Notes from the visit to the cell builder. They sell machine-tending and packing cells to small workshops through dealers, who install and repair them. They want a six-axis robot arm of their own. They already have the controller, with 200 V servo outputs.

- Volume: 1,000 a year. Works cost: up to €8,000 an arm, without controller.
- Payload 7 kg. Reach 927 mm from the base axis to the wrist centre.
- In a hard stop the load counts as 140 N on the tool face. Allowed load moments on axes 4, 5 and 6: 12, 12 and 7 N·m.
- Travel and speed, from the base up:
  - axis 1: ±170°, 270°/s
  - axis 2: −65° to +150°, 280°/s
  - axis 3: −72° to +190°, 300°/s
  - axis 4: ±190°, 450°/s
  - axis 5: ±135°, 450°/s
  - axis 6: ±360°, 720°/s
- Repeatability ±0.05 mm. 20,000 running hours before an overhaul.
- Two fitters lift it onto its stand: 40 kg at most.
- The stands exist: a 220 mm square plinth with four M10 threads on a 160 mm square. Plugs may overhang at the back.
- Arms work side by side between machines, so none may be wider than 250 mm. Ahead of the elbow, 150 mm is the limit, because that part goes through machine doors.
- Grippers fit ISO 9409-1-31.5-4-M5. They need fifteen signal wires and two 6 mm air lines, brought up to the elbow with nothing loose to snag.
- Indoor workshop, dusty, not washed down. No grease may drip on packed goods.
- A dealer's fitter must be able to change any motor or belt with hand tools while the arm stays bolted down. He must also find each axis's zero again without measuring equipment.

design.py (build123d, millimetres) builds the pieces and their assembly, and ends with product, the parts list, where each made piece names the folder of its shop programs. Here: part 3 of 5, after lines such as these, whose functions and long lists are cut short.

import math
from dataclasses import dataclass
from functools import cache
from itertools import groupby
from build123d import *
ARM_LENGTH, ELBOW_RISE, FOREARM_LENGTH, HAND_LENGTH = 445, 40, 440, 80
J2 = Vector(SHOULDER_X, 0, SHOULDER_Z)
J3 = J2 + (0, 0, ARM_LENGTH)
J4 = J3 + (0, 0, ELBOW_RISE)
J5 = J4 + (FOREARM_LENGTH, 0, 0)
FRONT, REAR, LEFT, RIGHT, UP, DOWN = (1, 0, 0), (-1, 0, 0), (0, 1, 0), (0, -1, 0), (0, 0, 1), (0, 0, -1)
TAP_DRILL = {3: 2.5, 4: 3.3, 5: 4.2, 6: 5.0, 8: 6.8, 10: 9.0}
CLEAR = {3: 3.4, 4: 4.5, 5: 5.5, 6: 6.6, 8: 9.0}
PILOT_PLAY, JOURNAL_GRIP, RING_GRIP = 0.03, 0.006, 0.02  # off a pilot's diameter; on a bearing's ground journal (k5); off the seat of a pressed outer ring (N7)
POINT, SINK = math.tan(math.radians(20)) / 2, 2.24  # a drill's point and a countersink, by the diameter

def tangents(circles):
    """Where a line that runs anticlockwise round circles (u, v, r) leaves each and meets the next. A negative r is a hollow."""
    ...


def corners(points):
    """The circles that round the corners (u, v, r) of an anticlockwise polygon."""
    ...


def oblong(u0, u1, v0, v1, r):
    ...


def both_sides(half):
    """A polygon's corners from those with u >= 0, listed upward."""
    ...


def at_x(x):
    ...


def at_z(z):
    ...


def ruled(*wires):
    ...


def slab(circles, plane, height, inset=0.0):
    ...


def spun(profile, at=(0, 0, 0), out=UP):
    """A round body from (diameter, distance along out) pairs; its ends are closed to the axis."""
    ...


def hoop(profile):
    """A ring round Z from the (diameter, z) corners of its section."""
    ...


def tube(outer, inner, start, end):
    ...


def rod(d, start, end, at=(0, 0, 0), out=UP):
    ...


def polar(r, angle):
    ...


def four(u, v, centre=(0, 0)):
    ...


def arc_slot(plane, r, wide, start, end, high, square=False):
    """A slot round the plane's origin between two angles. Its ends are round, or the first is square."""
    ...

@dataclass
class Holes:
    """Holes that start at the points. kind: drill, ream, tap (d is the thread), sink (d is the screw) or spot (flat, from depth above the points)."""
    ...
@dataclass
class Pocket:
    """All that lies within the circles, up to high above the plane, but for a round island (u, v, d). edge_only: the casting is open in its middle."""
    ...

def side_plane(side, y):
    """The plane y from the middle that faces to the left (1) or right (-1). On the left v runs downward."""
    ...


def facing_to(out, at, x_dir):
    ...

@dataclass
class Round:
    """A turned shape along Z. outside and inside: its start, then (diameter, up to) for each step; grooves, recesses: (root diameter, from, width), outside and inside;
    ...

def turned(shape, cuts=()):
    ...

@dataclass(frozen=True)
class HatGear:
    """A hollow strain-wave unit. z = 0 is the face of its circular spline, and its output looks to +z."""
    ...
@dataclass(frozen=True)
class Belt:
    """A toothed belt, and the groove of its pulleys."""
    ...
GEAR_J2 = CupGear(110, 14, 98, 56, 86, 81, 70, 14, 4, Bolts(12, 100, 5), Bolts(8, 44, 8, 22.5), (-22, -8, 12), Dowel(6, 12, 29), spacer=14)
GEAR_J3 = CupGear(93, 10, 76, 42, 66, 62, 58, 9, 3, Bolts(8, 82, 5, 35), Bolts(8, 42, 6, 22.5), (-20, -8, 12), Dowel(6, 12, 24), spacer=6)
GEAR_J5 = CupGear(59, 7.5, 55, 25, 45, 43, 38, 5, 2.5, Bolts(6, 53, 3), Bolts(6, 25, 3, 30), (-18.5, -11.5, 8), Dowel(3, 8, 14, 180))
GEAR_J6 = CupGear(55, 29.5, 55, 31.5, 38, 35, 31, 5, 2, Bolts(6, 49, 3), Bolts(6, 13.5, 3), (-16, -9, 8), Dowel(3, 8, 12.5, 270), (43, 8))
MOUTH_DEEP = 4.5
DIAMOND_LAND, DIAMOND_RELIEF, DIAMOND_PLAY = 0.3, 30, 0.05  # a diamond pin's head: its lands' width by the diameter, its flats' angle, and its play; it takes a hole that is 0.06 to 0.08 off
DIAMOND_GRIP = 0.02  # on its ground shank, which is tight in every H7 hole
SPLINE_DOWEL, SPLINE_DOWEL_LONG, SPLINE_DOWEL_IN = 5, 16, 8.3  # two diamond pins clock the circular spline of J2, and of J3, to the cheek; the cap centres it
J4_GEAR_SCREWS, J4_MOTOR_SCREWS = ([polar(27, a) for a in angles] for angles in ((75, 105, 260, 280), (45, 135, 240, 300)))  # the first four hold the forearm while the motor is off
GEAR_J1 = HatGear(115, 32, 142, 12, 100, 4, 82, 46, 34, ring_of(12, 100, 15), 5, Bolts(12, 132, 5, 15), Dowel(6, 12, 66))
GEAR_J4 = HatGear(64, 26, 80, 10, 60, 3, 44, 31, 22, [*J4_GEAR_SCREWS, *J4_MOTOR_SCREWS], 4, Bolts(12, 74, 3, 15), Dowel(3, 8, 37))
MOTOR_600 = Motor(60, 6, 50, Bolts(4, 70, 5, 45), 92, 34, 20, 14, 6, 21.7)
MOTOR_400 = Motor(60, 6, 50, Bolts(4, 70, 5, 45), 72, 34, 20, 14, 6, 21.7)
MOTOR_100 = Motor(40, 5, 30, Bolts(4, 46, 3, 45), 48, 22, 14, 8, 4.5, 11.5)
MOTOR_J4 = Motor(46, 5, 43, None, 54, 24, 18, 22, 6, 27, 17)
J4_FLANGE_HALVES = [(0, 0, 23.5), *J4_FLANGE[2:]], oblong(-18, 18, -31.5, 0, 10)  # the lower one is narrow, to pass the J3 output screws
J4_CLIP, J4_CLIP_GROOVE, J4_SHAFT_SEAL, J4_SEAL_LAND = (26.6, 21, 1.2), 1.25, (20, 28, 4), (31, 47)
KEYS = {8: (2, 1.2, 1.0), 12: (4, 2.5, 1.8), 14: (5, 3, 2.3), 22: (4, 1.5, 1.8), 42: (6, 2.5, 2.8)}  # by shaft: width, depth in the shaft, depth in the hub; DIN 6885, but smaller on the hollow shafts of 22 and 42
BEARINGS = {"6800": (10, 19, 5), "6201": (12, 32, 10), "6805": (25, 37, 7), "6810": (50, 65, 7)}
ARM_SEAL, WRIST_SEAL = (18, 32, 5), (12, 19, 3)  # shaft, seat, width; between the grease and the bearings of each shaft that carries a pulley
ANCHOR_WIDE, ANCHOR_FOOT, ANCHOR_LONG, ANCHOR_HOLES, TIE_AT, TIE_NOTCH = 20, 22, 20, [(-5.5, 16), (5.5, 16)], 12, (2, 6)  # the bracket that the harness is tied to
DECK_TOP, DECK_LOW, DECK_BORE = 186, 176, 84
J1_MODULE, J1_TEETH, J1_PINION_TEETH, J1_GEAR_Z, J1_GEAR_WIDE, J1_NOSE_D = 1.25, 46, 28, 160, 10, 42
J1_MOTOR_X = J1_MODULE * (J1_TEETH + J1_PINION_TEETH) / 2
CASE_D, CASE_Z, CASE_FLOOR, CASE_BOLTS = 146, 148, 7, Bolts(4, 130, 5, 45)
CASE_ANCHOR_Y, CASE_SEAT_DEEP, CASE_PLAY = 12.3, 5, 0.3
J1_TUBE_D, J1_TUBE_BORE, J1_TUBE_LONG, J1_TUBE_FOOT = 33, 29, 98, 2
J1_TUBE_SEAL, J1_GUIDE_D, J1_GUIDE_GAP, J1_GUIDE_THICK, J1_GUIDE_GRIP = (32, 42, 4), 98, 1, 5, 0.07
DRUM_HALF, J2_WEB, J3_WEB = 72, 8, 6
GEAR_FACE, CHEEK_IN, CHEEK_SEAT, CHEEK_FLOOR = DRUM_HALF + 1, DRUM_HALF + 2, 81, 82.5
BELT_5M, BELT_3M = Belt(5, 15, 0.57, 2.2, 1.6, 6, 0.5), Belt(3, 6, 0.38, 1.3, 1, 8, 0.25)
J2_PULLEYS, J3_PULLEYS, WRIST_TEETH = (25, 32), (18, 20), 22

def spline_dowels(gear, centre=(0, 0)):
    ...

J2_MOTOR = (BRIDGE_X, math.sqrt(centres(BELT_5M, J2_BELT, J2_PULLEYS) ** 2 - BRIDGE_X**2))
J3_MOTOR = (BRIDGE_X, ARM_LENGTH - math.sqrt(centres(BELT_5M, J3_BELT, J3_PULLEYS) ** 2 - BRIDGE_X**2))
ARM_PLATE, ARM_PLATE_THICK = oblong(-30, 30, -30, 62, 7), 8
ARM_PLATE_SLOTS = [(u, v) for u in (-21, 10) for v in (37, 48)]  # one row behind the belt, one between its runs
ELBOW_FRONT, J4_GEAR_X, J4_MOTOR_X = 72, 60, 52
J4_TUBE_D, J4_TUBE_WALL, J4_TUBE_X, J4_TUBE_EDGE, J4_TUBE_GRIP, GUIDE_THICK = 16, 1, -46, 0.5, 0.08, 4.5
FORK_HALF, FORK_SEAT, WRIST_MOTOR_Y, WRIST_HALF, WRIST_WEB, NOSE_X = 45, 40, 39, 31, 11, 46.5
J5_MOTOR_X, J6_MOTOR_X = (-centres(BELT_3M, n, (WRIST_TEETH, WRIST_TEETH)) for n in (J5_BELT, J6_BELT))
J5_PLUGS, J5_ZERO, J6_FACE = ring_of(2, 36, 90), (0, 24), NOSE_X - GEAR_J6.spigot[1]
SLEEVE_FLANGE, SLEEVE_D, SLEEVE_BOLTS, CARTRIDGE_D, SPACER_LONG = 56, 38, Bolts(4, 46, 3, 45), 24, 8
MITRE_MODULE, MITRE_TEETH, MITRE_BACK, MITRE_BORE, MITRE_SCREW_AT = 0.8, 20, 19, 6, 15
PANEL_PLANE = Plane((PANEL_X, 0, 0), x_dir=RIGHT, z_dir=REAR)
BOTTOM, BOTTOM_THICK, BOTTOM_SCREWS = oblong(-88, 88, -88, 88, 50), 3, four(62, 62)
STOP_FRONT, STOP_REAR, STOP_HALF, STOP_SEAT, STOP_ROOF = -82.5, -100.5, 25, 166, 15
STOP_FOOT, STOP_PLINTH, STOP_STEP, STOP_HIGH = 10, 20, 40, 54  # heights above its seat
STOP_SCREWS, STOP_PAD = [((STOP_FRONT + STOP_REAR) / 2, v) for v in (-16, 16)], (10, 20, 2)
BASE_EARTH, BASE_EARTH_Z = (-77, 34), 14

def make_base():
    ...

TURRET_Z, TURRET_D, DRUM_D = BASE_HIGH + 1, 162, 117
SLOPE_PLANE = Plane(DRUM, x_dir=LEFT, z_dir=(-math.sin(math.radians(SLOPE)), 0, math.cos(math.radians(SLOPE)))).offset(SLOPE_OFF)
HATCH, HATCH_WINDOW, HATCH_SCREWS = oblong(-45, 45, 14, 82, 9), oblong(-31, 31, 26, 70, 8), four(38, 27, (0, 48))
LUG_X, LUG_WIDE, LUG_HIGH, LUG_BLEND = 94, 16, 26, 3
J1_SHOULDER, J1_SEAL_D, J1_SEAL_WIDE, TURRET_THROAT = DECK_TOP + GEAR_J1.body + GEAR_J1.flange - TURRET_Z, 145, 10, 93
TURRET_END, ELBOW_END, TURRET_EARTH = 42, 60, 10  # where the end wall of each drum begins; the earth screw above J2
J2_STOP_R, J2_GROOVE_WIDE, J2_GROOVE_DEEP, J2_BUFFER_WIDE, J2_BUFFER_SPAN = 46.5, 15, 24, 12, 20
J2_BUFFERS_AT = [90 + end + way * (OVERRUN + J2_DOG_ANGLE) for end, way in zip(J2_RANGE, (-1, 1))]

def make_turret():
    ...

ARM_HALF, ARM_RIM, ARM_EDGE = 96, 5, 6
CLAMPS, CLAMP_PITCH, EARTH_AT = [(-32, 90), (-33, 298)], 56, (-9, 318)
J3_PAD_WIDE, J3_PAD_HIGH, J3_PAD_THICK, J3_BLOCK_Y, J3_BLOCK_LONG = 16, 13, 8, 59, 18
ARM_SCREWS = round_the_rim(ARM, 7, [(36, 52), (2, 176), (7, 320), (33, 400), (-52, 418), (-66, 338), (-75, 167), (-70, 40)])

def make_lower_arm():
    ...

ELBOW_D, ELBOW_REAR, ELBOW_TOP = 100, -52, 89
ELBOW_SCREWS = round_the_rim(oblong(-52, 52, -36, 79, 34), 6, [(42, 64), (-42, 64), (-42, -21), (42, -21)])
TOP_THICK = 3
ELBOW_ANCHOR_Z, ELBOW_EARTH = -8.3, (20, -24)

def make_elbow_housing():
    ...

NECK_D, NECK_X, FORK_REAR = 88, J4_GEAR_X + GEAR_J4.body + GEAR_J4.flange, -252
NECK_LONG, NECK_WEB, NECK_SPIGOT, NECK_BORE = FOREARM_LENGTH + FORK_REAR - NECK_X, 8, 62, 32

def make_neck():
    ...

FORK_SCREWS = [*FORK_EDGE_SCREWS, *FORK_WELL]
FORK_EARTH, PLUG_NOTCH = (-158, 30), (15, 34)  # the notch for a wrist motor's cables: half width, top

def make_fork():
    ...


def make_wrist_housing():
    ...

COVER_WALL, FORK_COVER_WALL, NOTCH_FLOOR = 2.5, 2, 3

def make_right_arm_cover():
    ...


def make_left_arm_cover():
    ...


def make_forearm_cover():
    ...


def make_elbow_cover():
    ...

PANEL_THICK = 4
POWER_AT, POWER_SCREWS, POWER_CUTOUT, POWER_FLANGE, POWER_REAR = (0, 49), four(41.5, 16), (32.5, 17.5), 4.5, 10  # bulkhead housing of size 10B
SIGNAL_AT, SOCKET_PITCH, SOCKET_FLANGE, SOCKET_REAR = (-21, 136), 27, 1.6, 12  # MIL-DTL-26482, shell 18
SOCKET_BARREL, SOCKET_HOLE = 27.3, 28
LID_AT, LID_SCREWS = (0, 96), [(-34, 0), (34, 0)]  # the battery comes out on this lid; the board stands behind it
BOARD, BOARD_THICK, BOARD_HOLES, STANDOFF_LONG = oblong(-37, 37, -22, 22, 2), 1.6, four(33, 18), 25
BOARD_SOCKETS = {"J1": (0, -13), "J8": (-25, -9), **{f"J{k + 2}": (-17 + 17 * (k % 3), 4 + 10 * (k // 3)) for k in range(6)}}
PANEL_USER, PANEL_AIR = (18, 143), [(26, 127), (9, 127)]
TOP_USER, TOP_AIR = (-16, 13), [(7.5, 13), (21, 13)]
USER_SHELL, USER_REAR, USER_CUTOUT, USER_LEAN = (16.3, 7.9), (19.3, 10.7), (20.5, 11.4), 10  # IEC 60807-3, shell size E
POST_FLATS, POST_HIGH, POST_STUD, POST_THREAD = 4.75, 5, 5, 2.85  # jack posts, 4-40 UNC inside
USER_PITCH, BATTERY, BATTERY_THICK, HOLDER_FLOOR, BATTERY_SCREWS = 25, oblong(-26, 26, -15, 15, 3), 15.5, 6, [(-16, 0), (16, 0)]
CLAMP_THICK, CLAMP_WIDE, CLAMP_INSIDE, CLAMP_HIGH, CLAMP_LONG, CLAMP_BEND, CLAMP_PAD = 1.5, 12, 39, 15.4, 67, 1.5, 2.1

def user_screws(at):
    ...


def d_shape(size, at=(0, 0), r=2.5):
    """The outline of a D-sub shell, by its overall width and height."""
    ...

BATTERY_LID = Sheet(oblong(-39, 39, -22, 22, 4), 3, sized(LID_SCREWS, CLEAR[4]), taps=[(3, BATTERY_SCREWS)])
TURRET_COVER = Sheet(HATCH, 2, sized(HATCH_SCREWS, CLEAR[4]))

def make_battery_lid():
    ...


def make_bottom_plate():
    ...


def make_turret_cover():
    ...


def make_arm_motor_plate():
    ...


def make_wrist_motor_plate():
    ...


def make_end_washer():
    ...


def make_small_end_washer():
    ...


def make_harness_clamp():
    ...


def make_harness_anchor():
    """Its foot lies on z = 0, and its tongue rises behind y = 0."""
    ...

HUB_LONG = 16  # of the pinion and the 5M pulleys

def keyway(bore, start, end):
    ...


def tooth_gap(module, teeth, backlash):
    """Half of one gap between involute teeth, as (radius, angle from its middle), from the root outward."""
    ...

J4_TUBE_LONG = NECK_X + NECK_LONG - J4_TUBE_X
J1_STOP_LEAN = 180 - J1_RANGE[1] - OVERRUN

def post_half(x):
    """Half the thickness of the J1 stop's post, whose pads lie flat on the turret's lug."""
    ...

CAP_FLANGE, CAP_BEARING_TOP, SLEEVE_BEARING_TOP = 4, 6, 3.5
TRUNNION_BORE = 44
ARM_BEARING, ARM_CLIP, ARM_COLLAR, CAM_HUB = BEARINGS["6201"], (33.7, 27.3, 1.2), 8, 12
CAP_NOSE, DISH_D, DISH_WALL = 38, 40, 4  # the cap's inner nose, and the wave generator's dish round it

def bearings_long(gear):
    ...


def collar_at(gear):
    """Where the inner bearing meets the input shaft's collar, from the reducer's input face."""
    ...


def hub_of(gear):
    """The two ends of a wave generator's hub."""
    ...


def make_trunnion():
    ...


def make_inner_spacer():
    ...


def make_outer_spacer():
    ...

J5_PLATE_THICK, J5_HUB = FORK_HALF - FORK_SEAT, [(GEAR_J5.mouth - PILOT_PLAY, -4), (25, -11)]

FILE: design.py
# ---------------------------------------------------------------- shafts and pulleys
@dataclass
class Shaft:
    """keys: (shaft diameter, middle, length) on +X, each run out at the nearer end; ends: their tapped holes; flat: (diameter, from, to) for a set screw."""

    shape: Round
    keys: list
    ends: list
    flat: tuple = None

    def cuts(self):
        cuts = []
        for d, middle, long in self.keys:
            wide, deep, _ = KEYS[d]
            way = math.copysign(1, middle)
            seat = [(0, middle - way * (long - wide) / 2, wide / 2), (0, middle + way * (long / 2 + wide), wide / 2)]
            cuts.append(Pocket("key seat", at_x(d / 2 - deep), seat, deep))
        if self.flat:
            d, start, end = self.flat
            cuts.append(Pocket("flat", at_x(d / 2 - 0.6), oblong(-6, 6, start, end, 1.6), 0.6))
        return cuts

    def part(self):
        return turned(self.shape, [*self.cuts(), *self.ends])


def end_thread(z, m):
    return Holes("end screw", (0, 0, math.copysign(1, z)), [Vector(0, 0, z)], m, 2.5 * m - (m == 3) * 1, "tap")


def arm_shaft(gear):
    start, end = 0.3 - ARM_COLLAR - CAM_HUB, bearings_long(gear) + HUB_LONG - 0.3
    shape = Round([start, (11.99, -ARM_COLLAR), (ARM_SEAL[0], 0), (ARM_BEARING[0] + JOURNAL_GRIP, bearings_long(gear) - 0.2), (11.99, end)], journal=3, land=2, hub=4)
    return Shaft(shape, [(12, start + 5.2, 10), (12, end - 5.2, 10)], [end_thread(start, 4), end_thread(end, 4)])


# Each belt is set to 115 N a run. Its outer bearing then carries 390 N on J2 and 470 on J3, and lasts 44,000 and 25,000 hours at 2000 rpm.
J2_SHAFT, J3_SHAFT = arm_shaft(GEAR_J2), arm_shaft(GEAR_J3)
J5_SHAFT = Shaft(Round([-11.7, (7.99, -5), (WRIST_SEAL[0], 0), (10 + JOURNAL_GRIP, 9.8), (7.99, 17)], edge=0.2, journal=3, land=2), [(8, -8.5, 6), (8, 13.6, 6)], [end_thread(-11.7, 3), end_thread(17, 3)])
CROSS_SHAFT = Shaft(Round([-18, (MITRE_BORE - 0.01, -6.5), (WRIST_SEAL[0], 0), (10 + JOURNAL_GRIP, 17.8), (7.99, 25)], edge=0.2, journal=3, land=2), [(8, 21.6, 6)], [end_thread(25, 3)], (MITRE_BORE, -13, -8))
J6_SHAFT = Shaft(Round([-14, (MITRE_BORE - 0.01, -2.5), (12, 0), (10 + JOURNAL_GRIP, 25.8), (7.99, 32.7)], edge=0.2, journal=3), [(8, 29.5, 6)], [end_thread(32.7, 3)], (MITRE_BORE, -9, -4))


def make_j2_input_shaft():
    return J2_SHAFT.part()


def make_j3_input_shaft():
    return J3_SHAFT.part()


def make_j5_input_shaft():
    return J5_SHAFT.part()


def make_j6_cross_shaft():
    return CROSS_SHAFT.part()


def make_j6_input_shaft():
    return J6_SHAFT.part()


@dataclass
class Pulley:
    """A toothed pulley on its hub's end. A motor's has its flange on the hub's side, a driven one on the other."""

    belt: Belt
    teeth: int
    bore: int
    on_motor: bool

    def __post_init__(self):
        large = self.belt == BELT_5M
        self.d = round(self.teeth * self.belt.pitch / math.pi - 2 * self.belt.cord, 2)
        self.start, self.end, flange, self.floor, recess = (3.5, 4.5 + self.belt.wide, 1, HUB_LONG, 19) if large else (2.6, 9.2, 0.7, 7.3, 12.6)
        hub, rim = {8: 12.5, 12: 18, 14: 22}[self.bore], round(self.d + (5 if large else 3.5))
        steps = [(hub, self.start - flange), (rim, self.start), (self.d, self.end)] if self.on_motor else [(hub, self.start), (self.d, self.end), (rim, self.end + flange)]
        self.shape = Round([0, *steps], [0, (self.bore + 0.01, self.floor), (recess, steps[-1][1])], edge=0.2)

    def flank(self):
        """One side of the groove on +X: the centre of its root, the foot and top of its straight flank, and where its tip meets the rim."""
        belt, normal = self.belt, Vector(polar(1, 90 + self.belt.flare))
        root, reach = Vector(self.d / 2 - belt.deep + belt.root, 0), self.d / 2 - belt.tip
        tip = Vector(polar(reach, belt.flare + math.degrees(math.asin((root.dot(normal) + belt.root + belt.tip) / reach))))
        return root, root + normal * belt.root, tip - normal * belt.tip, tip.normalized() * self.d / 2

    def groove(self):
        root, foot, top, rim = self.flank()
        clear = rim + rim.normalized()
        with BuildSketch(mode=Mode.PRIVATE) as groove:
            with BuildLine():
                RadiusArc(root - (self.belt.root, 0), foot, self.belt.root)
                Line(foot, top)
                RadiusArc(top, rim, -self.belt.tip)
                Polyline(rim, clear, (clear.X, 0))
                mirror(about=Plane.XZ)
            make_face()
        return groove.face()

    def part(self):
        low, high = (self.start, self.end + 0.5) if self.on_motor else (self.start - 0.5, self.end)
        groove = Solid.extrude(self.groove(), (0, 0, high - low)).moved(Pos(0, 0, low))
        with BuildPart() as pulley:
            add(self.shape.solid())
            with PolarLocations(0, self.teeth):
                add(groove, mode=Mode.SUBTRACT)
            add(keyway(self.bore, -1, self.floor + 1), mode=Mode.SUBTRACT)
        return pulley.part


# The 5M pulleys are bought hobbed, with their bores and keyways to order; the 3M ones are made.
J2_MOTOR_PULLEY, J2_PULLEY = Pulley(BELT_5M, J2_PULLEYS[0], 14, True), Pulley(BELT_5M, J2_PULLEYS[1], 12, False)
J3_MOTOR_PULLEY, J3_PULLEY = Pulley(BELT_5M, J3_PULLEYS[0], 14, True), Pulley(BELT_5M, J3_PULLEYS[1], 12, False)
WRIST_MOTOR_PULLEY, WRIST_PULLEY = Pulley(BELT_3M, WRIST_TEETH, 8, True), Pulley(BELT_3M, WRIST_TEETH, 8, False)


def make_j2_motor_pulley():
    return J2_MOTOR_PULLEY.part()


def make_j2_pulley():
    return J2_PULLEY.part()


def make_j3_motor_pulley():
    return J3_MOTOR_PULLEY.part()


def make_j3_pulley():
    return J3_PULLEY.part()


def make_wrist_motor_pulley():
    return WRIST_MOTOR_PULLEY.part()


def make_wrist_pulley():
    return WRIST_PULLEY.part()

# ---------------------------------------------------------------- bought parts
# The motors are built to order on standard frames, with short shafts, brakes and encoders; that of J4 is hollow.
# The J2 to J6 reducers are catalogue gear sets with cases and hubs made to order; the J1 and J4 seals are made to order too. The rest have catalogue sizes.
HEADS = {3: (5.5, 2.5), 4: (7, 3), 5: (8.5, 4), 6: (10, 5), 8: (13, 6)}  # ISO 4762: head, key
BUTTONS = {3: (5.7, 2), 4: (7.6, 2.5)}  # ISO 7380


def solid_of(*bodies, less=()):
    with BuildPart() as piece:
        add(list(bodies))
        if less:
            add(list(less), mode=Mode.SUBTRACT)
    return piece.part


@cache
def make_screw(standard, m, long):
    shank = [(0.77 * m, -long), (m, 0.12 * m - long)]
    if standard == "ISO4762":
        d, key = HEADS[m]
        head, top = [(m, 0), (d, 0), (d, 0.9 * m), (0.9 * d, m)], m
    elif standard == "ISO7380":
        d, key = BUTTONS[m]
        head, top = [(m, 0), (d, 0), (d, 0.08 * m), (0.9 * d, 0.22 * m), (0.7 * d, 0.42 * m), (0.45 * d, 0.55 * m)], 0.55 * m
    elif standard == "ISO10642":
        head, top, key = [(m, (1 - SINK) * m / 2), (SINK * m, 0)], 0, BUTTONS[m][1]
    else:
        head, top, key = [(m, 0)], 0, m / 2
    with BuildPart() as screw:
        add(spun(shank + head))
        with BuildSketch(at_z(top)):
            RegularPolygon(key / 2, 6, major_radius=False)
        extrude(amount=-0.45 * m, mode=Mode.SUBTRACT)
    return screw.part


@cache
def make_ring(outer, inner, high):
    return solid_of(tube(outer, inner, 0, high))


@cache
def make_dowel(d, long):
    return turned(Round([0, (d, long)], edge=0.1 * d))


@cache
def make_diamond_pin(d, long, head):
    """Its round shank, on z = 0, is pressed in. Its head bears on two lands, on X, and leaves room along Y for the scatter of the holes' distance."""
    land, slope = DIAMOND_LAND * d, math.tan(math.radians(DIAMOND_RELIEF))
    waist = land / 2 + slope * math.sqrt(d**2 - land**2) / 2
    with BuildPart() as pin:
        add(make_dowel(d - DIAMOND_PLAY, long))
        with BuildSketch():
            Polygon((waist / slope, 0), (0, waist), (-waist / slope, 0), (0, -waist), align=None)
        extrude(amount=long, mode=Mode.INTERSECT)
        add(spun([(0.8 * d, 0), (d + DIAMOND_GRIP, 0.1 * d), (d + DIAMOND_GRIP, long - head)]))
    return pin.part

@cache
def make_inner_ring(number):
    bore, outer, wide = BEARINGS[number]
    return make_ring(bore + 0.32 * (outer - bore), bore, wide)


@cache
def make_outer_ring(number):
    """With its balls and seals."""
    bore, outer, wide = BEARINGS[number]
    seal, land = bore + 0.32 * (outer - bore) + 0.1, outer - 0.32 * (outer - bore)
    return solid_of(hoop([(land, 0), (outer, 0), (outer, wide), (land, wide), (land, wide - 0.3), (seal, wide - 0.3), (seal, 0.3), (land, 0.3)]))


@cache
def make_circlip(outer, inner, thick):
    return solid_of(tube(outer, inner, 0, thick), less=[Solid.make_box(outer, outer / 6, 4, Plane((-outer, -outer / 12, -1)))])


@cache
def make_lip_seal(shaft, seat, wide):
    """Open toward +Z. Its lip is up to 1 under the shaft, and its rubber rim 0.3 over the seat."""
    k = min(1, (seat - shaft) / 16)
    lip, rim, web = shaft - k, seat + 0.3, 1.5 * k
    return solid_of(hoop([(seat, 0), (rim, 0.5), (rim, wide - 0.5), (seat, wide), (seat - 3 * k, wide), (seat - 3 * k, web), (shaft + 5 * k, web), (shaft + 3 * k, wide - k), (lip, wide - 1.5 * k), (lip, wide - 2.2 * k), (shaft + 3 * k, 0)]))


def make_o_ring(bore, cord):
    with BuildPart() as ring:
        Torus((bore + cord) / 2, cord / 2)
    return ring.part


def key_body(d, middle, long):
    wide, deep, _ = KEYS[d]
    high = wide if d < 19 else deep + KEYS[d][2] - 0.2
    return slab([(0, middle + way * (long - wide) / 2, wide / 2) for way in (-1, 1)], at_x(d / 2 - deep), high)


@cache
def make_key(d, long):
    return solid_of(key_body(d, 0, long))


def drills(places, d, start, end):
    return [rod(d, start, end, (u, v, 0)) for u, v in places]


def race(d, low, high):
    """The V of a crossed-roller bearing, as corners in rising z."""
    middle, half = (low + high) / 2, (high - low) / 2 - 0.4
    return [(d, low), (d, middle - half), (d + 2 * half, middle), (d, middle + half), (d, high)]


def make_circular_spline(gear, tapped=True):
    """The housing of a cup-type unit, with the outer race of its output bearing."""
    back, floor = gear.out_proud - gear.length, gear.out_thick - gear.length
    flange_d, (spigot_d, spigot) = gear.flange_d - PILOT_PLAY, gear.spigot
    nose = [(spigot_d - PILOT_PLAY, 0), (spigot_d - PILOT_PLAY, -spigot)] * bool(spigot)
    body = [(flange_d, -gear.flange), (gear.body_d - PILOT_PLAY, -gear.flange)] * (gear.flange_d > gear.body_d)
    section = [(gear.mouth, 0), *nose, (flange_d, -spigot), *body, (gear.body_d - PILOT_PLAY, back), *race(gear.out_d + 0.1, back, floor), (gear.cup_d + 3, floor), (gear.cup_d + 3, gear.cam[0]), (gear.cup_d + 0.2, gear.cam[0]), (gear.cup_d + 0.2, -MOUTH_DEEP), (gear.mouth, -MOUTH_DEEP)]
    m = gear.bolts.m
    dowels = drills(spline_dowels(gear), SPLINE_DOWEL, -SPLINE_DOWEL_IN - 0.3, 0) * (gear in (GEAR_J2, GEAR_J3))
    return solid_of(hoop(section), less=dowels + drills(gear.bolts.at(), m if tapped else CLEAR[m], -min(gear.flange, 10) - 0.01 if tapped else -gear.flange, 0))


def make_flexspline(gear):
    """The cup with its output flange."""
    back, floor, d = gear.out_proud - gear.length, gear.out_thick - gear.length, gear.out_d - PILOT_PLAY
    section = [(d, -gear.length), *race(d, back, floor), (d, floor + 0.2), (gear.cup_d, floor + 0.2), (gear.cup_d, -MOUTH_DEEP - 1)]
    holes = [*drills(gear.out_bolts.at(), gear.out_bolts.m, -gear.length, floor + 1), *drills(gear.dowel.at(), gear.dowel.d, -gear.length, gear.dowel.long / 2 + 0.5 - gear.length)]
    wide, deep = (24, 4) if gear.spacer else (14, 2)
    for_end_screw = [rod(wide, floor - deep, floor + 1)] * (hub_of(gear)[0] < floor + 4)
    return solid_of(spun(section), less=[rod(gear.cup_d - 1.4, floor + 0.9, 0), *holes, *for_end_screw])


def make_wave_generator(gear):
    """Those of J2 and J3 are dished round the nose of their caps, and J5's round the hub of its plate."""
    low, high, bore = gear.cam
    if gear.spacer:
        start, end = hub_of(gear)
        body = spun([(bore * 1.7, start), (bore * 1.7, end - DISH_WALL), (DISH_D + 2 * DISH_WALL, end - DISH_WALL), (DISH_D + 2 * DISH_WALL, low + 0.5), (gear.cup_d - 1.6, low + 0.5), (gear.cup_d - 1.6, high - 0.5)])
        return solid_of(body, less=[rod(DISH_D, end, high), rod(bore, start, end), keyway(bore, start, end)])
    cam = tube(gear.cup_d - 1.6, bore * 1.5, low + 0.5, high - 0.5)
    dish = [tube(gear.cup_d - 1.6, J5_HUB[1][0] + 3, high - 1, -MOUTH_DEEP - 1.5)] * (gear is GEAR_J5)
    return solid_of(tube(bore * 1.7, bore, low, high), cam, *dish, less=[keyway(bore, low, high)])


def make_hollow_spline(gear):
    """J4's is open behind, where its wave generator comes in on the motor."""
    top = gear.body + gear.flange - 3.5
    back = [(gear.cup_d + 0.2, 0)] if gear is GEAR_J4 else [(gear.cup_d + 0.2, 5), (gear.shaft_d + 0.1, 5), (gear.shaft_d + 0.1, 0)]
    section = [(gear.body_d - PILOT_PLAY, 0), (gear.body_d - PILOT_PLAY, gear.body - 0.3), *race(gear.body_d - 8, gear.body - 0.3, top), (gear.cup_d + 0.2, top), *back]
    return solid_of(hoop(section), less=drills(gear.bolts, gear.m, 0, 12))


def make_hollow_flexspline(gear):
    face, top, pilot = gear.body + gear.flange, gear.body + gear.flange - 3.5, gear.pilot_d - PILOT_PLAY
    bore = J4_SHAFT_SEAL[1] if gear is GEAR_J4 else gear.shaft_d + 0.1
    outer = [(gear.body_d - 7.6, gear.body), (gear.flange_d, gear.body), (gear.flange_d, face), (pilot, face), (pilot, face + gear.pilot), (bore, face + gear.pilot), (bore, face - 1)]
    cup = [(gear.cup_d - 1.4, face - 1), (gear.cup_d - 1.4, 7), (gear.cup_d, 7), (gear.cup_d, top + 0.3), (gear.body_d - 7.9, top + 0.3)]
    return solid_of(hoop(outer + cup + race(gear.body_d - 7.9, gear.body - 0.3, top)[-2:0:-1]), less=[*drills(gear.out_bolts.at(), CLEAR[gear.out_bolts.m], gear.body, face), *drills(gear.dowel.at(), gear.dowel.d, face - gear.dowel.long / 2 - 0.5, face)])


def make_hollow_generator(gear):
    """J1's has a keyed nose for its gear, J4's a keyway for the motor's shaft."""
    top, cam = gear.body + gear.flange + gear.pilot, tube(gear.cup_d - 1.6, gear.shaft_d - 1, 8, 18)
    if gear is GEAR_J4:
        start, end = (J4_MOTOR_X - J4_GEAR_X + z for z in (MOTOR_J4.shoulder, MOTOR_J4.shaft))
        return solid_of(tube(gear.shaft_d, gear.bore, start, end), cam, less=[keyway(gear.bore, start, end)])
    seat = J1_GEAR_Z - DECK_TOP
    nose = Round([seat - 4.4, (J1_NOSE_D, seat + J1_GEAR_WIDE), (gear.shaft_d, top)], [seat - 4.4, (gear.bore, top)], [(J1_NOSE_D - 2.5, seat - 1.85, 1.85)])
    return solid_of(nose.solid(), cam, key_body(J1_NOSE_D, seat + J1_GEAR_WIDE / 2, 9))


def motor_section(motor):
    half, flat = motor.frame / 2, motor.frame * 0.2
    return [(0, 0, half)] if motor.bore else corners(both_sides([(flat, -half, 2), (half, -flat, 2), (half, flat, 2), (flat, half, 2)]))


def motor_body(motor, start, end):
    return rod(motor.frame, start, end) if motor.bore else slab(motor_section(motor), at_z(start), end - start)


def rotor_sizes(motor):
    """Diameters of the shaft within the motor, and of the magnets."""
    return motor.shaft_d + (3 if motor.shaft_d > 8 else 2), motor.frame * (0.7 if motor.bore else 0.56)


@cache
def make_stator(motor):
    half, (shaft, magnets) = motor.frame / 2, rotor_sizes(motor)
    flange = J4_FLANGE_HALVES if motor.bore else [oblong(-half, half, -half, half, motor.frame / 11)]
    holes = drills(J4_MOTOR_SCREWS, CLEAR[4], -motor.flange, 0) + drills(J4_GEAR_SCREWS, 7.6, -motor.flange, 0) if motor.bore else drills(motor.bolts.at(), CLEAR[motor.bolts.m], -motor.flange, 0)
    body = [*(slab(part, at_z(-motor.flange), motor.flange) for part in flange), motor_body(motor, -motor.stator, -motor.flange), rod(motor.pilot_d - PILOT_PLAY, 0, 2.5)]
    return solid_of(*body, less=[*holes, rod(shaft + 0.1, -motor.stator, 3), rod(magnets + 1, 5 - motor.stator, -7)])


@cache
def make_rotor(motor):
    shaft, magnets = rotor_sizes(motor)
    disc, back = -motor.stator - motor.brake / 2, -motor.stator - motor.brake
    body = [spun([(shaft, back - 7), (shaft, motor.shoulder), (motor.shaft_d, motor.shoulder), (motor.shaft_d, motor.shaft)]), rod(magnets, 5.2 - motor.stator, -7.2), rod(magnets, disc - 1.5, disc + 1.5), rod(shaft + 5, back - 6, back - 5)]
    key = key_body(motor.shaft_d, (motor.shoulder + motor.shaft) / 2, int(motor.shaft - motor.shoulder - 0.9))
    if motor.bore:
        (step, end), land, clip = J4_SEAL_LAND, J4_SHAFT_SEAL[0], motor.shaft + J4_CLIP_GROOVE
        nose = spun([(J4_CLIP[1], motor.shaft), (J4_CLIP[1], clip), (motor.shaft_d, clip), (motor.shaft_d, step), (land, step + 1), (land, end - 1.5), (land - 1.2, end)])
        return solid_of(*body, key, nose, less=[rod(motor.bore, back - 8, end)])
    m = 3 if motor.shaft_d == 8 else 4
    return solid_of(*body, key, less=[rod(m, motor.shaft - 2.5 * m, motor.shaft)])


@cache
def make_brake(motor):
    shaft, magnets = rotor_sizes(motor)
    disc = -motor.stator - motor.brake / 2
    return solid_of(motor_body(motor, -motor.stator - motor.brake, -motor.stator), less=[rod(shaft + 0.1, -motor.length, 0), rod(magnets + 1, disc - 1.7, disc + 1.7)])


def plug_at(motor, k):
    """The middle of a motor's power (0) or encoder (1) plug, in the motor's frame."""
    return Vector((2 * k - 1) * motor.frame * 0.16, motor.frame * 0.37, -motor.stator - motor.brake - 6)


@cache
def make_encoder(motor):
    """Its cap, with the motor's two keyed plugs."""
    back, (shaft, _) = -motor.stator - motor.brake, rotor_sizes(motor)
    wide, high = motor.frame * 0.22, motor.frame * 0.24
    plugs = [Solid.make_box(wide, high, 12, Plane(plug_at(motor, k) - (wide / 2, high / 2, 6))) for k in (0, 1)]
    bore = [rod(J4_TUBE_D + 0.3, -motor.length, back)] * bool(motor.bore)
    return solid_of(rod(max(motor.frame * 0.66, shaft + 11), -motor.length, back), *plugs, less=[rod(shaft + 7, back - 8, back), *bore])


def make_belt(small, large, apart):
    """Round a driven pulley at the origin and a motor's at apart; its teeth are drawn on the free runs."""
    pitch, wide, groove, deep = small.belt.pitch, small.belt.wide, 0.6 * small.belt.pitch, small.belt.deep
    circles, low = [(0, 0, large.d / 2), (*apart, small.d / 2)], (small.start + small.end - wide) / 2
    with BuildPart() as belt:
        add(slab(circles, at_z(low), wide, -0.35 * pitch))
        add(slab(circles, at_z(low), wide), mode=Mode.SUBTRACT)
        teeth = []
        for start, end, a in tangents(circles):
            free = math.dist(start, end) - 6 * pitch
            for k in range(int(free / pitch) + 1):
                place = Pos(*start) * Rot(0, 0, math.degrees(a)) * Pos((3 + k) * pitch, -0.1, low)
                teeth.append(slab(corners([(-groove / 2, 0, 0), (groove / 2, 0, 0), (groove * 0.3, deep, 0), (-groove * 0.3, deep, 0)]), Plane.XY, wide).moved(place))
        add(teeth)
    return belt.part


@cache
def make_mitre_gear():
    """The apex of its pitch cone is the origin, and its hub lies on +Z."""
    r, lean, toe = MITRE_MODULE * MITRE_TEETH / 2, math.sqrt(0.5), 0.7
    heel = lambda up: (2 * (r + up * lean), r - up * lean)
    tip, root = heel(MITRE_MODULE), heel(-1.5 * MITRE_MODULE)
    blank = [(root[0] * toe, root[1] * toe), (tip[0] * toe, tip[1] * toe), tip, root, (13, root[1] + 0.6), (13, MITRE_BACK)]
    half = [(q * math.cos(a) - r / lean, q * math.sin(a)) for q, a in tooth_gap(MITRE_MODULE, MITRE_TEETH / lean, 0.1)]
    gap = [Vector(r + up * lean, side * v, r - up * lean) for side, flank in ((1, half), (-1, half[::-1])) for up, v in flank]
    cutter = ruled(*(Wire.make_polygon([p * f for p in gap]) for f in (toe - 0.03, 1.03)))
    screw = rod(3, 0, 7, (0, 0, MITRE_SCREW_AT), FRONT)
    return solid_of(spun(blank), less=[rod(MITRE_BORE, 0, MITRE_BACK), screw, *(cutter.rotate(Axis.Z, 360 * k / MITRE_TEETH) for k in range(MITRE_TEETH))])


def make_power_socket():
    """Bulkhead housing with its insert and the pivots of its lever; the rib in its mouth clocks the plug."""
    half, high = POWER_CUTOUT
    body = [slab(oblong(-46.5, 46.5, -21.7, 21.7, 4), Plane.XY, POWER_FLANGE), slab(oblong(-36.5, 36.5, -20, 20, 4), Plane.XY, 29), slab(oblong(-half, half, -high, high, 2.5), at_z(-POWER_REAR), POWER_REAR, 0.5), rod(8, -23, 23, (0, 0, 16), LEFT)]
    mouth = slab(oblong(-half, half, -high + 1, high - 1, 2), at_z(14), 15) - Solid.make_box(4, 3, 15, Plane((-2, high - 3, 14)))
    return solid_of(*body, less=[mouth, *drills(POWER_SCREWS, CLEAR[4], 0, POWER_FLANGE)])


def make_signal_socket():
    """Box-mount bayonet socket; the key in its mouth clocks the plug."""
    mouth = rod(25, 5, 14) - Solid.make_box(2, 3, 9, Plane((11, -1.5, 5)))
    body = [spun([(SOCKET_BARREL, -SOCKET_REAR), (SOCKET_BARREL, 0), (28.6, 0), (28.6, 13.3)]), slab(oblong(-16.65, 16.65, -16.65, 16.65, 3), Plane.XY, SOCKET_FLANGE)]
    return solid_of(*body, less=[mouth, *drills(four(SOCKET_PITCH / 2, SOCKET_PITCH / 2), 3.1, 0, SOCKET_FLANGE)])


@cache
def make_user_socket():
    """D-sub HD15."""
    shell = d_shape(USER_SHELL)
    body = [slab(oblong(-15.5, 15.5, -6.25, 6.25, 1), Plane.XY, 1), slab(shell, at_z(1), POST_HIGH), slab(d_shape(USER_REAR), at_z(-12), 12)]
    return solid_of(*body, less=[slab(shell, at_z(POST_HIGH - 1), 2, 0.6), *drills(user_screws((0, 0)), 3.1, 0, 1)])


@cache
def make_jack_post():
    """Its stud holds the socket to the plate, and its head takes the plug's locking screw."""
    with BuildPart() as post:
        with BuildSketch():
            RegularPolygon(POST_FLATS / 2, 6, major_radius=False)
        extrude(amount=POST_HIGH)
        add(rod(3, -POST_STUD, 0))
        with Locations((0, 0, POST_HIGH)):
            Hole(POST_THREAD / 2, POST_HIGH - 1)
    return post.part


@cache
def make_air_port():
    return solid_of(spun([(8.8, -12), (8.8, -4.5), (10, -4.5), (10, 0), (12, 0), (12, 4), (10, 4), (10, 5.5)]), less=[rod(4, -12, 0), rod(6, 0, 6)])


def make_battery():
    return solid_of(slab(BATTERY, at_z(HOLDER_FLOOR), BATTERY_THICK))


def make_battery_holder():
    """A plastic clip without contacts: the pack has its own leads and plug."""
    screws = drills(BATTERY_SCREWS, CLEAR[3], 0, 2) + drills(BATTERY_SCREWS, 6.5, 2, HOLDER_FLOOR)
    return solid_of(slab(BATTERY, Plane.XY, HOLDER_FLOOR + 11, -1.5), less=[slab(BATTERY, at_z(HOLDER_FLOOR), 12), *screws])


@cache
def make_j2_buffer():
    """A length of bar, as it lies in the end of its groove."""
    return solid_of(arc_slot(Plane.XY, J2_STOP_R, J2_BUFFER_WIDE, 0, J2_BUFFER_SPAN, J2_GROOVE_DEEP, square=True))


@cache
def make_j1_pad():
    wide, high, thick = STOP_PAD
    return solid_of(slab(oblong(-wide - LUG_BLEND / 2, -LUG_BLEND / 2, -high / 2, high / 2, 0.5), Plane.XY, thick))


@cache
def make_spline_dowel():
    """Its shank is tapped for a puller, and shut in by the input cap."""
    return solid_of(make_diamond_pin(SPLINE_DOWEL, SPLINE_DOWEL_LONG, SPLINE_DOWEL_IN), less=[rod(TAP_DRILL[3], 0, 5)])


@cache
def make_j3_pad():
    return solid_of(slab(oblong(-J3_PAD_WIDE / 2, J3_PAD_WIDE / 2, -J3_PAD_HIGH / 2, J3_PAD_HIGH / 2, 1), Plane.XY, J3_PAD_THICK))


LUG_THICK, LUG_END, LOCK_WASHER = 0.8, (11, 0, 3.4), 0.5


@cache
def make_earth_lug():
    ring = [rod(8, 0, LUG_THICK), Solid.make_box(1.7, 2.6, LUG_THICK, Plane((3, -1.3, 0))), Solid.make_box(0.7, 2.6, LUG_END[2], Plane((4, -1.3, 0)))]
    return solid_of(*ring, rod(3.6, 4.1, LUG_END[0], (0, 0, LUG_END[2]), FRONT), less=[rod(4.3, 0, LUG_THICK)])


def make_tie(bundle):
    """Round an anchor's notches and the bundle, which is given as circles."""
    half = ANCHOR_WIDE / 2 - TIE_NOTCH[0]
    loop, plane = [*((side * (half - 0.3), CLAMP_THICK - 0.3, 0.43) for side in (1, -1)), *bundle], at_z(TIE_AT - 2.4)
    head = Solid.make_box(6, 5, 4.8, Plane((-3, CLAMP_THICK + 1, TIE_AT - 2.4)))
    return solid_of(slab(loop, plane, 4.8, -1.2), head, less=[slab(loop, plane, 4.8)])


@cache
def make_clamp_pad():
    return solid_of(slab(oblong(-18, 18, -6, 6, 1), Plane.XY, CLAMP_PAD))


@cache
def make_liner():
    return solid_of(hoop([(40, -12), (TRUNNION_BORE + 0.04, -12), (TRUNNION_BORE + 0.04, 0), (52, 0), (52, 2), (43, 2), (40, 0.5)]))


GROMMET_X, GROMMET_LONG, GROMMET_SPREAD = FORK_REAR + 7, 8, 1.15
# the lines through J4: diameter, and place in the tube
WRIST_LINES = {"J5 power": (5.2, 0, 2.7), "J6 power": (5.2, 0, -2.7), "J5 encoder": (4, 4.4, 1), "J6 encoder": (4, -4.3, 0), "earth": (2.5, 4.2, -2.4)}


def make_grommet():
    holes = [rod(d - 0.3, 0, GROMMET_LONG, (GROMMET_SPREAD * u, GROMMET_SPREAD * v, 0)) for d, u, v in WRIST_LINES.values()]
    return solid_of(rod(NECK_BORE + 2, 0, GROMMET_LONG), less=holes)


# ---------------------------------------------------------------- where things lie
def right(joint, y):
    return Pos(joint) * side_plane(-1, y).location


def left(joint, y):
    return Pos(joint) * side_plane(1, y).location


def ahead(joint, x):
    return Pos(joint) * at_x(x).location


def behind(joint, x):
    return Pos(joint) * Plane((x, 0, 0), x_dir=RIGHT, z_dir=REAR).location


def under(z):
    return facing_to(DOWN, -z, FRONT).location


def each(frame, places, z=0):
    return [frame * Pos(p[0], p[1], z) for p in places]


def lift(frames, z, flip=False):
    return [frame * Pos(0, 0, z) * Rot(180 * flip, 0, 0) for frame in frames]


def downward(places):
    """Side-view places as they lie on a plane that faces left."""
    return [(p[0], -p[1]) for p in places]


def round_the_axis(frame, place, z, head_down):
    """A diamond pin whose shank ends at z, turned so that its lands bear round the frame's axis."""
    return frame * Pos(*place, z) * Rot(0, 0, math.degrees(math.atan2(place[1], place[0])) + 90) * Rot(180 * head_down, 0, 0)


def output_dowel(frame, gear):
    half, hollow = gear.dowel.long / 2, isinstance(gear, HatGear)
    return round_the_axis(frame, gear.dowel.at()[0], gear.body + gear.flange + half if hollow else -gear.length - half, hollow)


PANEL = PANEL_PLANE.location
LID = PANEL * Pos(*LID_AT, PANEL_THICK)
BOARD_PLACE = LID * Pos(0, 0, -STANDOFF_LONG) * Rot(0, 180, 0)
BOTTOM_Z = 2.5
BATTERY_PLACE = LID * Rot(0, 180, 0)
POWER_PLACE, SIGNAL_PLACE = each(PANEL, (POWER_AT, SIGNAL_AT), PANEL_THICK)
HATCH_PLACE = Pos(0, 0, TURRET_Z) * SLOPE_PLANE.location
TOP = Pos(J3 + (0, 0, ELBOW_TOP - TOP_THICK))
ARM_JOINTS, ARM_GEARS = (J2, J3), (GEAR_J2, GEAR_J3)
ARM_INPUTS = [right(j, GEAR_FACE) for j in ARM_JOINTS]
ARM_COLLARS = [frame * Pos(0, 0, collar_at(gear)) for frame, gear in zip(ARM_INPUTS, ARM_GEARS)]
ARM_PULLEY_Y, WRIST_PULLEY_Y = CHEEK_SEAT + CAP_BEARING_TOP, FORK_SEAT + SLEEVE_BEARING_TOP
J1_GEAR_PLACE, J4_GEAR_PLACE, J5_GEAR_PLACE, J6_GEAR_PLACE = Pos(0, 0, DECK_TOP), ahead(J4, J4_GEAR_X), right(J5, FORK_SEAT), behind(J5, J6_FACE)
MOTORS = [
    Pos(J1_MOTOR_X, 0, CASE_Z) * Rot(0, 0, 90),
    right(J2, CHEEK_SEAT) * Pos(*J2_MOTOR),
    right(J2, CHEEK_SEAT) * Pos(*J3_MOTOR),
    ahead(J4, J4_MOTOR_X),
    right(J5, WRIST_MOTOR_Y) * Pos(J5_MOTOR_X, 0),
    left(J5, WRIST_MOTOR_Y) * Pos(J6_MOTOR_X, 0) * Rot(0, 0, 180),
]
MOTOR_KINDS = [MOTOR_400, MOTOR_600, MOTOR_400, MOTOR_J4, MOTOR_100, MOTOR_100]
ROTORS = [Pos(J1_MOTOR_X, 0, CASE_Z) * Rot(0, 0, 180 / J1_PINION_TEETH), *MOTORS[1:]]
ARM_PLATES = [*lift([MOTORS[1]], ARM_PLATE_THICK, True), MOTORS[2]]  # that of J2 lies tail down
ARM_PLATE_SCREWS = [*each(MOTORS[1], downward(ARM_PLATE_SLOTS), ARM_PLATE_THICK), *each(MOTORS[2], ARM_PLATE_SLOTS, ARM_PLATE_THICK)]
J5_INPUT, CROSS, J6_INPUT = right(J5, WRIST_PULLEY_Y - 10), left(J5, 0), ahead(J5, 0) * Rot(0, 0, 180 / MITRE_TEETH)
CROSS_COLLAR, MITRE_COLLAR = WRIST_PULLEY_Y - 10 - SPACER_LONG, MITRE_BACK + 2.5
# the faces on which the end washers lie
LARGE_ENDS = [*lift(ROTORS[:3], MOTOR_400.shoulder + HUB_LONG), *(right(j, ARM_PULLEY_Y + HUB_LONG) for j in ARM_JOINTS), *lift(ARM_COLLARS, -ARM_COLLAR - CAM_HUB, True)]
SMALL_ENDS = [
    *lift(ROTORS[4:], MOTOR_100.shoulder + WRIST_PULLEY.floor),
    *(side(J5, WRIST_PULLEY_Y + WRIST_PULLEY.floor) for side in (right, left)),
    *lift([J5_GEAR_PLACE], GEAR_J5.cam[0], True),
    J6_INPUT * Pos(0, 0, J6_FACE - GEAR_J6.cam[0]),
]
WRIST_BEARINGS = [*lift([J5_INPUT], 0), *lift([J5_INPUT], 5), *(frame * Pos(0, 0, collar + z) for frame, collar in ((CROSS, CROSS_COLLAR), (J6_INPUT, MITRE_COLLAR)) for z in (0, 5 + SPACER_LONG))]
ARM_BEARINGS = [frame * Pos(0, 0, z) for frame, gear in zip(ARM_COLLARS, ARM_GEARS) for z in (0, ARM_BEARING[2] + gear.spacer)]
ARM_SPACERS = lift(ARM_COLLARS, ARM_BEARING[2])
J1_GUIDE_PLACE = Pos(0, 0, TURRET_Z + J1_SHOULDER + GEAR_J1.pilot + J1_GUIDE_GAP)
J1_PADS = [Pos(STOP_FRONT, side * post_half(STOP_FRONT), STOP_SEAT + STOP_HIGH - STOP_PAD[1] / 2) * Rot(0, 0, -side * J1_STOP_LEAN) * Rot(-90 * side, 0, 0) for side in (1, -1)]
CLAMP_PLACES = each(left(J2, CHEEK_SEAT), downward(CLAMPS))
J2_BUFFERS = [left(J2, DRUM_HALF) * Rot(0, 0, J2_BUFFERS_AT[0]) * Rot(180, 0, 0), left(J2, DRUM_HALF - J2_GROOVE_DEEP) * Rot(0, 0, J2_BUFFERS_AT[1])]
ANCHORS = [Plane((0, CASE_ANCHOR_Y, CASE_Z), x_dir=REAR, z_dir=DOWN).location, Plane(J3 + (ELBOW_REAR - CLAMP_THICK, 0, ELBOW_ANCHOR_Z), x_dir=RIGHT, z_dir=FRONT).location]
ANCHOR_SCREWS = [*each(ANCHORS[0], ANCHOR_HOLES, CLAMP_THICK), *lift(each(ANCHORS[1], ANCHOR_HOLES), 0, True)]
TIED = [[(0, -CASE_ANCHOR_Y, 13.2)], [(0, -10.8, 6.6)]]  # the bundles, as the anchors see them
EARTHS = {
    "base": under(BASE_EARTH_Z) * Pos(*downward([BASE_EARTH])[0]),
    "turret": left(J2, GEAR_J2.length + J2_WEB - GEAR_FACE) * Pos(0, -TURRET_EARTH) * Rot(0, 0, 90),
    "lower arm": left(J2, CHEEK_SEAT) * Pos(*downward([EARTH_AT])[0]) * Rot(0, 0, 180),
    "elbow": behind(J3, ELBOW_REAR) * Pos(*ELBOW_EARTH) * Rot(0, 0, 90),
    "forearm": right(J5, FORK_HALF) * Pos(*FORK_EARTH) * Rot(0, 0, -90),
}
USER_PLACES = [PANEL * Pos(*PANEL_USER, PANEL_THICK), TOP * Pos(*TOP_USER, TOP_THICK)]
AIR_PLACES = [*each(PANEL, PANEL_AIR, PANEL_THICK), *each(TOP, TOP_AIR, TOP_THICK)]


# ---------------------------------------------------------------- harness
# Rails, all but the backup from the controller's cabinet, which also holds the six amplifiers and the two-channel stop circuit that cuts motor and brake power:
#   motors   200 V three-phase from amplifiers 1 to 6, by the power socket; J1 and J3 2.5 A (8.5 peak) and J2 4.1 A (9.7) on 0.75 mm2; J4 1.6 A (3.8), J5 and J6 0.9 A (2) on 0.25 mm2
#   brakes   24 V, 0.3 A each, one output an axis; a pair of cores in each motor's power lead, which carries its earth too
#   encoders 5 V, 0.1 A each, and one RS-485 pair an axis to its amplifier; by the signal socket and the encoder board (J1 in, J2 to J7 out)
#   backup   3.6 V, 0.2 mA, from the lithium pack by the board's J8, diode and resistor to every encoder cable
#   user     15 cores, 24 V, 1 A, from socket to socket; two air tubes of 6 mm, 0.49 MPa
#   earth    1.5 mm2, from the power socket's leading earth contact to a screw of its own in the base, and in a chain to those in turret, lower arm, elbow and fork
# The power socket's 42 contacts bear 10 A each: 18 for the phases, 3 to double those of J2, 12 for the brakes, 6 for the motors' earths, 3 spare.
# The controller fuses every rail but the backup, whose fuse is in the pack.
# The leads are loose fine-stranded cores in greased sleeves, which slide on each other as they twist; each is drawn as one cable
# name: diameter, finish, its place in the round bundle, its place across the flat one, and whether it lies in that one's upper layer
HARNESS = {
    "J2 power": (6.5, "orange rubber", (7, -5.4), 9.5, False),
    "J3 power": (6.5, "orange rubber", (1.2, -8.8), 2.9, False),
    "user": (5.5, "grey plastic", (-1, -2.1), -3.2, False),
    "air 1": (6, "light blue plastic", (-8.5, -2.5), -15.2, False),
    "air 2": (6, "light blue plastic", (-5.1, -7.6), -9.1, False),
    "earth": (2.5, "yellow plastic", (10, -2), 14.2, False),
    "J2 encoder": (4, "green rubber", (9.5, 2), 15.8, True),
    "J3 encoder": (4, "green rubber", (8, 6), 11.8, True),
    "J4 power": (5.2, "orange rubber", (-8.2, 3.3), -15.2, True),
    "J4 encoder": (4, "green rubber", (-6, 8), -10.6, True),
    "J5 power": (5.2, "orange rubber", (-2.8, 3.1), -6, True),
    "J5 encoder": (4, "green rubber", (-1, 9), -1.4, True),
    "J6 power": (5.2, "orange rubber", (3, 2), 3.2, True),
    "J6 encoder": (4, "green rubber", (4, 8), 7.8, True),
}
TIED_LOW = CASE_Z - TIE_AT - 4
BODY_OF_MOTOR = ["base", "lower arm", "lower arm", "elbow", "forearm", "forearm"]


def point(body, at, way):
    return [body, [round(v, 2) for v in Vector(at)], [round(v, 3) for v in Vector(way).normalized()]]


def local(body, frame, at, way):
    plane = Plane(frame)
    return point(body, plane.from_local_coords(at), plane.from_local_coords(way) - plane.origin)


def source(name):
    """Where a cable begins, behind the base's panel."""
    if name == "user":
        return local("base", USER_PLACES[0], (0, 0, -12), DOWN)
    if name.startswith("air"):
        return local("base", AIR_PLACES[int(name[-1]) - 1], (0, 0, -12), DOWN)
    if name == "earth":
        return local("base", POWER_PLACE, (-28, 0, -POWER_REAR), DOWN)
    axis = int(name[1])
    if name.endswith("encoder"):
        return local("base", BOARD_PLACE, (*BOARD_SOCKETS[f"J{axis + 1}"], BOARD_THICK), UP)
    return local("base", POWER_PLACE, (28 - 8 * axis, 0, -POWER_REAR), DOWN)


def into_plug(name):
    """The last points of a motor's cable: the plugs of J1, J5 and J6 open sideways, the others to the rear."""
    axis = int(name[1]) - 1
    motor, frame, body = MOTOR_KINDS[axis], MOTORS[axis], BODY_OF_MOTOR[axis]
    plug = plug_at(motor, name.endswith("encoder"))
    if axis in (0, 4, 5):
        return [local(body, frame, plug + (0, motor.frame * 0.12, 0), (0, -1, 0))]
    return [local(body, frame, plug + (0, motor.frame * 0.06, -z), UP) for z in (10, 6)]


def lug(body, way):
    """An earth wire's end at a link's screw, as it comes (REAR) or goes (FRONT)."""
    return local(body, EARTHS[body] * Pos(0, 0, LOCK_WASHER), LUG_END, way)


def on_cheek(name, at, way, lifted=0):
    """A line's point in the flat bundle, which the clamps squeeze between their pads."""
    d, _, _, across, upper = HARNESS[name]
    high = CLAMP_HIGH - CLAMP_PAD - d / 2 if upper else CLAMP_PAD + d / 2
    return point("lower arm", J2 + (at[0] + across, CHEEK_SEAT + high + lifted, at[1]), way)


def in_clamp(name, k, aside=0):
    return [on_cheek(name, (CLAMPS[k][0] + aside, CLAMPS[k][1] + z), UP) for z in (-7, 7)]


def through_j1(name):
    (u, v), start = HARNESS[name][2], source(name)
    _, y, z = start[1]
    sag = [point("base", (u - 30, (v + y) / 2, z / 2 + 32 - u / 2), FRONT)] * (z > 70)
    return [start, *sag, point("base", (u, v, TIED_LOW), UP), point("turret", (u, v, CASE_Z + J1_TUBE_LONG + 2), UP)]


def through_j2(name):
    u, v = HARNESS[name][2]
    return [*(point("turret", J2 + (u, y, -5 - v), LEFT) for y in (TURRET_END + 6, 62)), on_cheek(name, (-9, 33), (-0.45, 0, 1), 11), *in_clamp(name, 0)]


def through_j3(name):
    u, v = HARNESS[name][2]
    return [on_cheek(name, (-7, ARM_LENGTH - 33), (0.3, 0, 1), 11), point("elbow", J3 + (u, 62, 5 + v), RIGHT)]


def through_j4(name):
    _, y, z = WRIST_LINES[name]
    in_tube = [point(body, J4 + (x, y, z), FRONT) for body, x in (("elbow", J4_TUBE_X), ("forearm", J4_TUBE_X + J4_TUBE_LONG - 10))]
    return in_tube + [point("forearm", J5 + (GROMMET_X + x, GROMMET_SPREAD * y, GROMMET_SPREAD * z), FRONT) for x in (0, GROMMET_LONG)]

def route(name):
    (u, _), power = HARNESS[name][2], name.endswith("power")
    way = through_j1(name) + through_j2(name)
    if name[:2] in ("J2", "J3"):
        end = into_plug(name)
        x, _, z = end[0][1]
        return way + [point("lower arm", (x, CHEEK_SEAT + 4, z - 23), (0, 0, 1))] + end
    way += in_clamp(name, 1) + through_j3(name)
    if name[0] != "J":
        end = USER_PLACES[1] if name == "user" else AIR_PLACES[int(name[-1]) + 1]
        x = end.position.X - J3.X
        return way + [point("elbow", J3 + ((x + u) / 2, 32, 33), (x - u, -12, 50)), local("elbow", end, (0, 0, -12), (0, -0.2, 1))]
    tied = lambda y, z: [point("elbow", J3 + (x, y, ELBOW_ANCHOR_Z + z), REAR) for x in (-38, -46)]
    if name[1] == "4":
        side = -1 if power else 1
        return way + tied(2.4 * side, HARNESS[name][0] / 2) + [point("elbow", J3 + (-76, 9.5 * side, 27), UP), *into_plug(name)]
    _, y, z = WRIST_LINES[name]
    way += [*tied(y, -TIED[1][0][1] - z), point("elbow", J3 + (-65 - z, y, 21), UP), *through_j4(name)]
    (x, plug_y, _), side = Vector(into_plug(name)[0][1]) - J5, 1 if name[1] == "5" else -1
    over_motor = point("forearm", J5 + (J6_MOTOR_X - 20, y + 3, 31), (1, 0, 0.3))
    return way + [over_motor] * (side > 0) + [point("forearm", J5 + (x - 9, plug_y - 18 * side, 36), (1, 1.2 * side, 0)), *into_plug(name)]


def earth_wires():
    in_elbow = point("elbow", J3 + (-44, -ELBOW_EARTH[0] + 2, -2), REAR)
    in_fork = [point("forearm", J5 + at, way) for at, way in (((J6_MOTOR_X - 18, 8, 25), FRONT), ((FORK_EARTH[0] + 2, -12, 22), (0.3, -1, -0.6)), ((FORK_EARTH[0], -39, 9), RIGHT))]
    return [
        [source("earth"), point("base", (-48, BASE_EARTH[1], 28), DOWN), lug("base", REAR)],
        [*through_j1("earth"), point("turret", J2 + (0, -4, -34), UP), lug("turret", REAR)],
        [lug("turret", FRONT), point("turret", J2 + (2, 6, -11), LEFT), *through_j2("earth"), *in_clamp("earth", 1, -10), lug("lower arm", REAR)],
        [lug("lower arm", FRONT), on_cheek("earth", (EARTH_AT[0] - 34, EARTH_AT[1] + 10), UP), *through_j3("earth"), in_elbow, lug("elbow", REAR)],
        [lug("elbow", FRONT), point("elbow", J3 + (-66, -4, 16), (0, 0.5, 1)), *through_j4("earth"), *in_fork, lug("forearm", REAR)],
    ]


def cables():
    on_board = lambda ref, along=0: local("base", BOARD_PLACE * Pos(along, 0), (*BOARD_SOCKETS[ref], BOARD_THICK), DOWN)
    runs = [(d, finish, route(name)) for name, (d, finish, *_) in HARNESS.items() if name != "earth"]
    runs += [(d, finish, [source(name), point("base", (-32, side * 14, z), (1, 0, -0.3)), *into_plug(name)]) for name, d, finish, side, z in (("J1 power", 6.5, "orange rubber", -1, 42), ("J1 encoder", 4, "green rubber", 1, 60))]
    runs.append((7, "black rubber", [local("base", SIGNAL_PLACE, (0, 0, -SOCKET_REAR), DOWN), point("base", (-54, 18, 109), (0, -0.45, -1)), on_board("J1")]))
    for finish, side in (("red plastic", -1), ("black plastic", 1)):
        from_pack = [local("base", BATTERY_PLACE, (side - 20, v, z), way) for v, z, way in ((-15, 19.5, RIGHT), (-30, 28, UP))]
        runs.append((1.5, finish, [*from_pack, local("base", BOARD_PLACE, (side - 23, -19, 13), LEFT), on_board("J8", side)]))
    runs += [(*HARNESS["earth"][:2], way) for way in earth_wires()]
    return [{"d": d, "finish": finish, "through": through} for d, finish, through in runs]


if __name__ == "__main__":
    cap, button, sunk, grub = (lambda m, long, standard=standard: make_screw(standard, m, long) for standard in ("ISO4762", "ISO7380", "ISO10642", "ISO4026"))
    end_washer, small_end_washer, trunnion = make_end_washer(), make_small_end_washer(), make_trunnion()
    arm_plate, wrist_plate, clamp, forearm_cover = make_arm_motor_plate(), make_wrist_motor_plate(), make_harness_clamp(), make_forearm_cover()
    anchor = make_harness_anchor()
    wrist_motor_pulley, wrist_pulley, inner_spacer, outer_spacer = make_wrist_motor_pulley(), make_wrist_pulley(), make_inner_spacer(), make_outer_spacer()

    assembly = Compound(children=[
        Location() * make_base(),  # Base-1
        Pos(0, 0, TURRET_Z) * make_turret(),  # Turret-1
        Pos(J2) * make_lower_arm(),  # Lower arm-1
        Pos(J3) * make_elbow_housing(),  # Elbow housing-1
        ahead(J4, NECK_X) * make_neck(),  # Neck-1
        Pos(J5) * make_fork(),  # Fork-1
        Pos(J5) * make_wrist_housing(),  # Wrist housing-1
        right(J2, ARM_HALF) * make_right_arm_cover(),  # Right arm cover-1
        left(J2, ARM_HALF) * Rot(0, 0, 180) * make_left_arm_cover(),  # Left arm cover-1
        *[p * cap(4, 10) for p in each(right(J2, ARM_HALF), ARM_SCREWS, NOTCH_FLOOR) + each(left(J2, ARM_HALF), downward(ARM_SCREWS), NOTCH_FLOOR)],  # Arm cover screw
        behind(J3, ELBOW_REAR) * make_elbow_cover(),  # Elbow cover-1
        *[p * cap(4, 10) for p in each(behind(J3, ELBOW_REAR), ELBOW_SCREWS, NOTCH_FLOOR)],  # Elbow cover screw
        *[side(J5, FORK_HALF) * forearm_cover for side in (right, left)],  # Forearm cover
        *[p * button(3, 8) for side in (right, left) for p in each(side(J5, FORK_HALF), FORK_SCREWS, NOTCH_FLOOR)],  # Forearm cover screw
        HATCH_PLACE * make_turret_cover(),  # Turret cover-1
        *[p * button(4, 8) for p in each(HATCH_PLACE, HATCH_SCREWS, TURRET_COVER.thick)],  # Turret cover screw
        Pos(0, 0, BOTTOM_Z) * make_bottom_plate(),  # Bottom plate-1
        *[p * button(4, 8) for p in each(under(BOTTOM_Z), BOTTOM_SCREWS)],  # Bottom screw
        BATTERY_PLACE * make_battery_holder(),  # Battery holder-1
        BATTERY_PLACE * make_battery(),  # Battery-1
        *[p * button(3, 5) for p in each(BATTERY_PLACE, BATTERY_SCREWS, 2)],  # Battery screw
        LID * make_battery_lid(),  # Battery lid-1
        *[p * button(4, 8) for p in each(LID, LID_SCREWS, BATTERY_LID.thick)],  # Battery lid screw
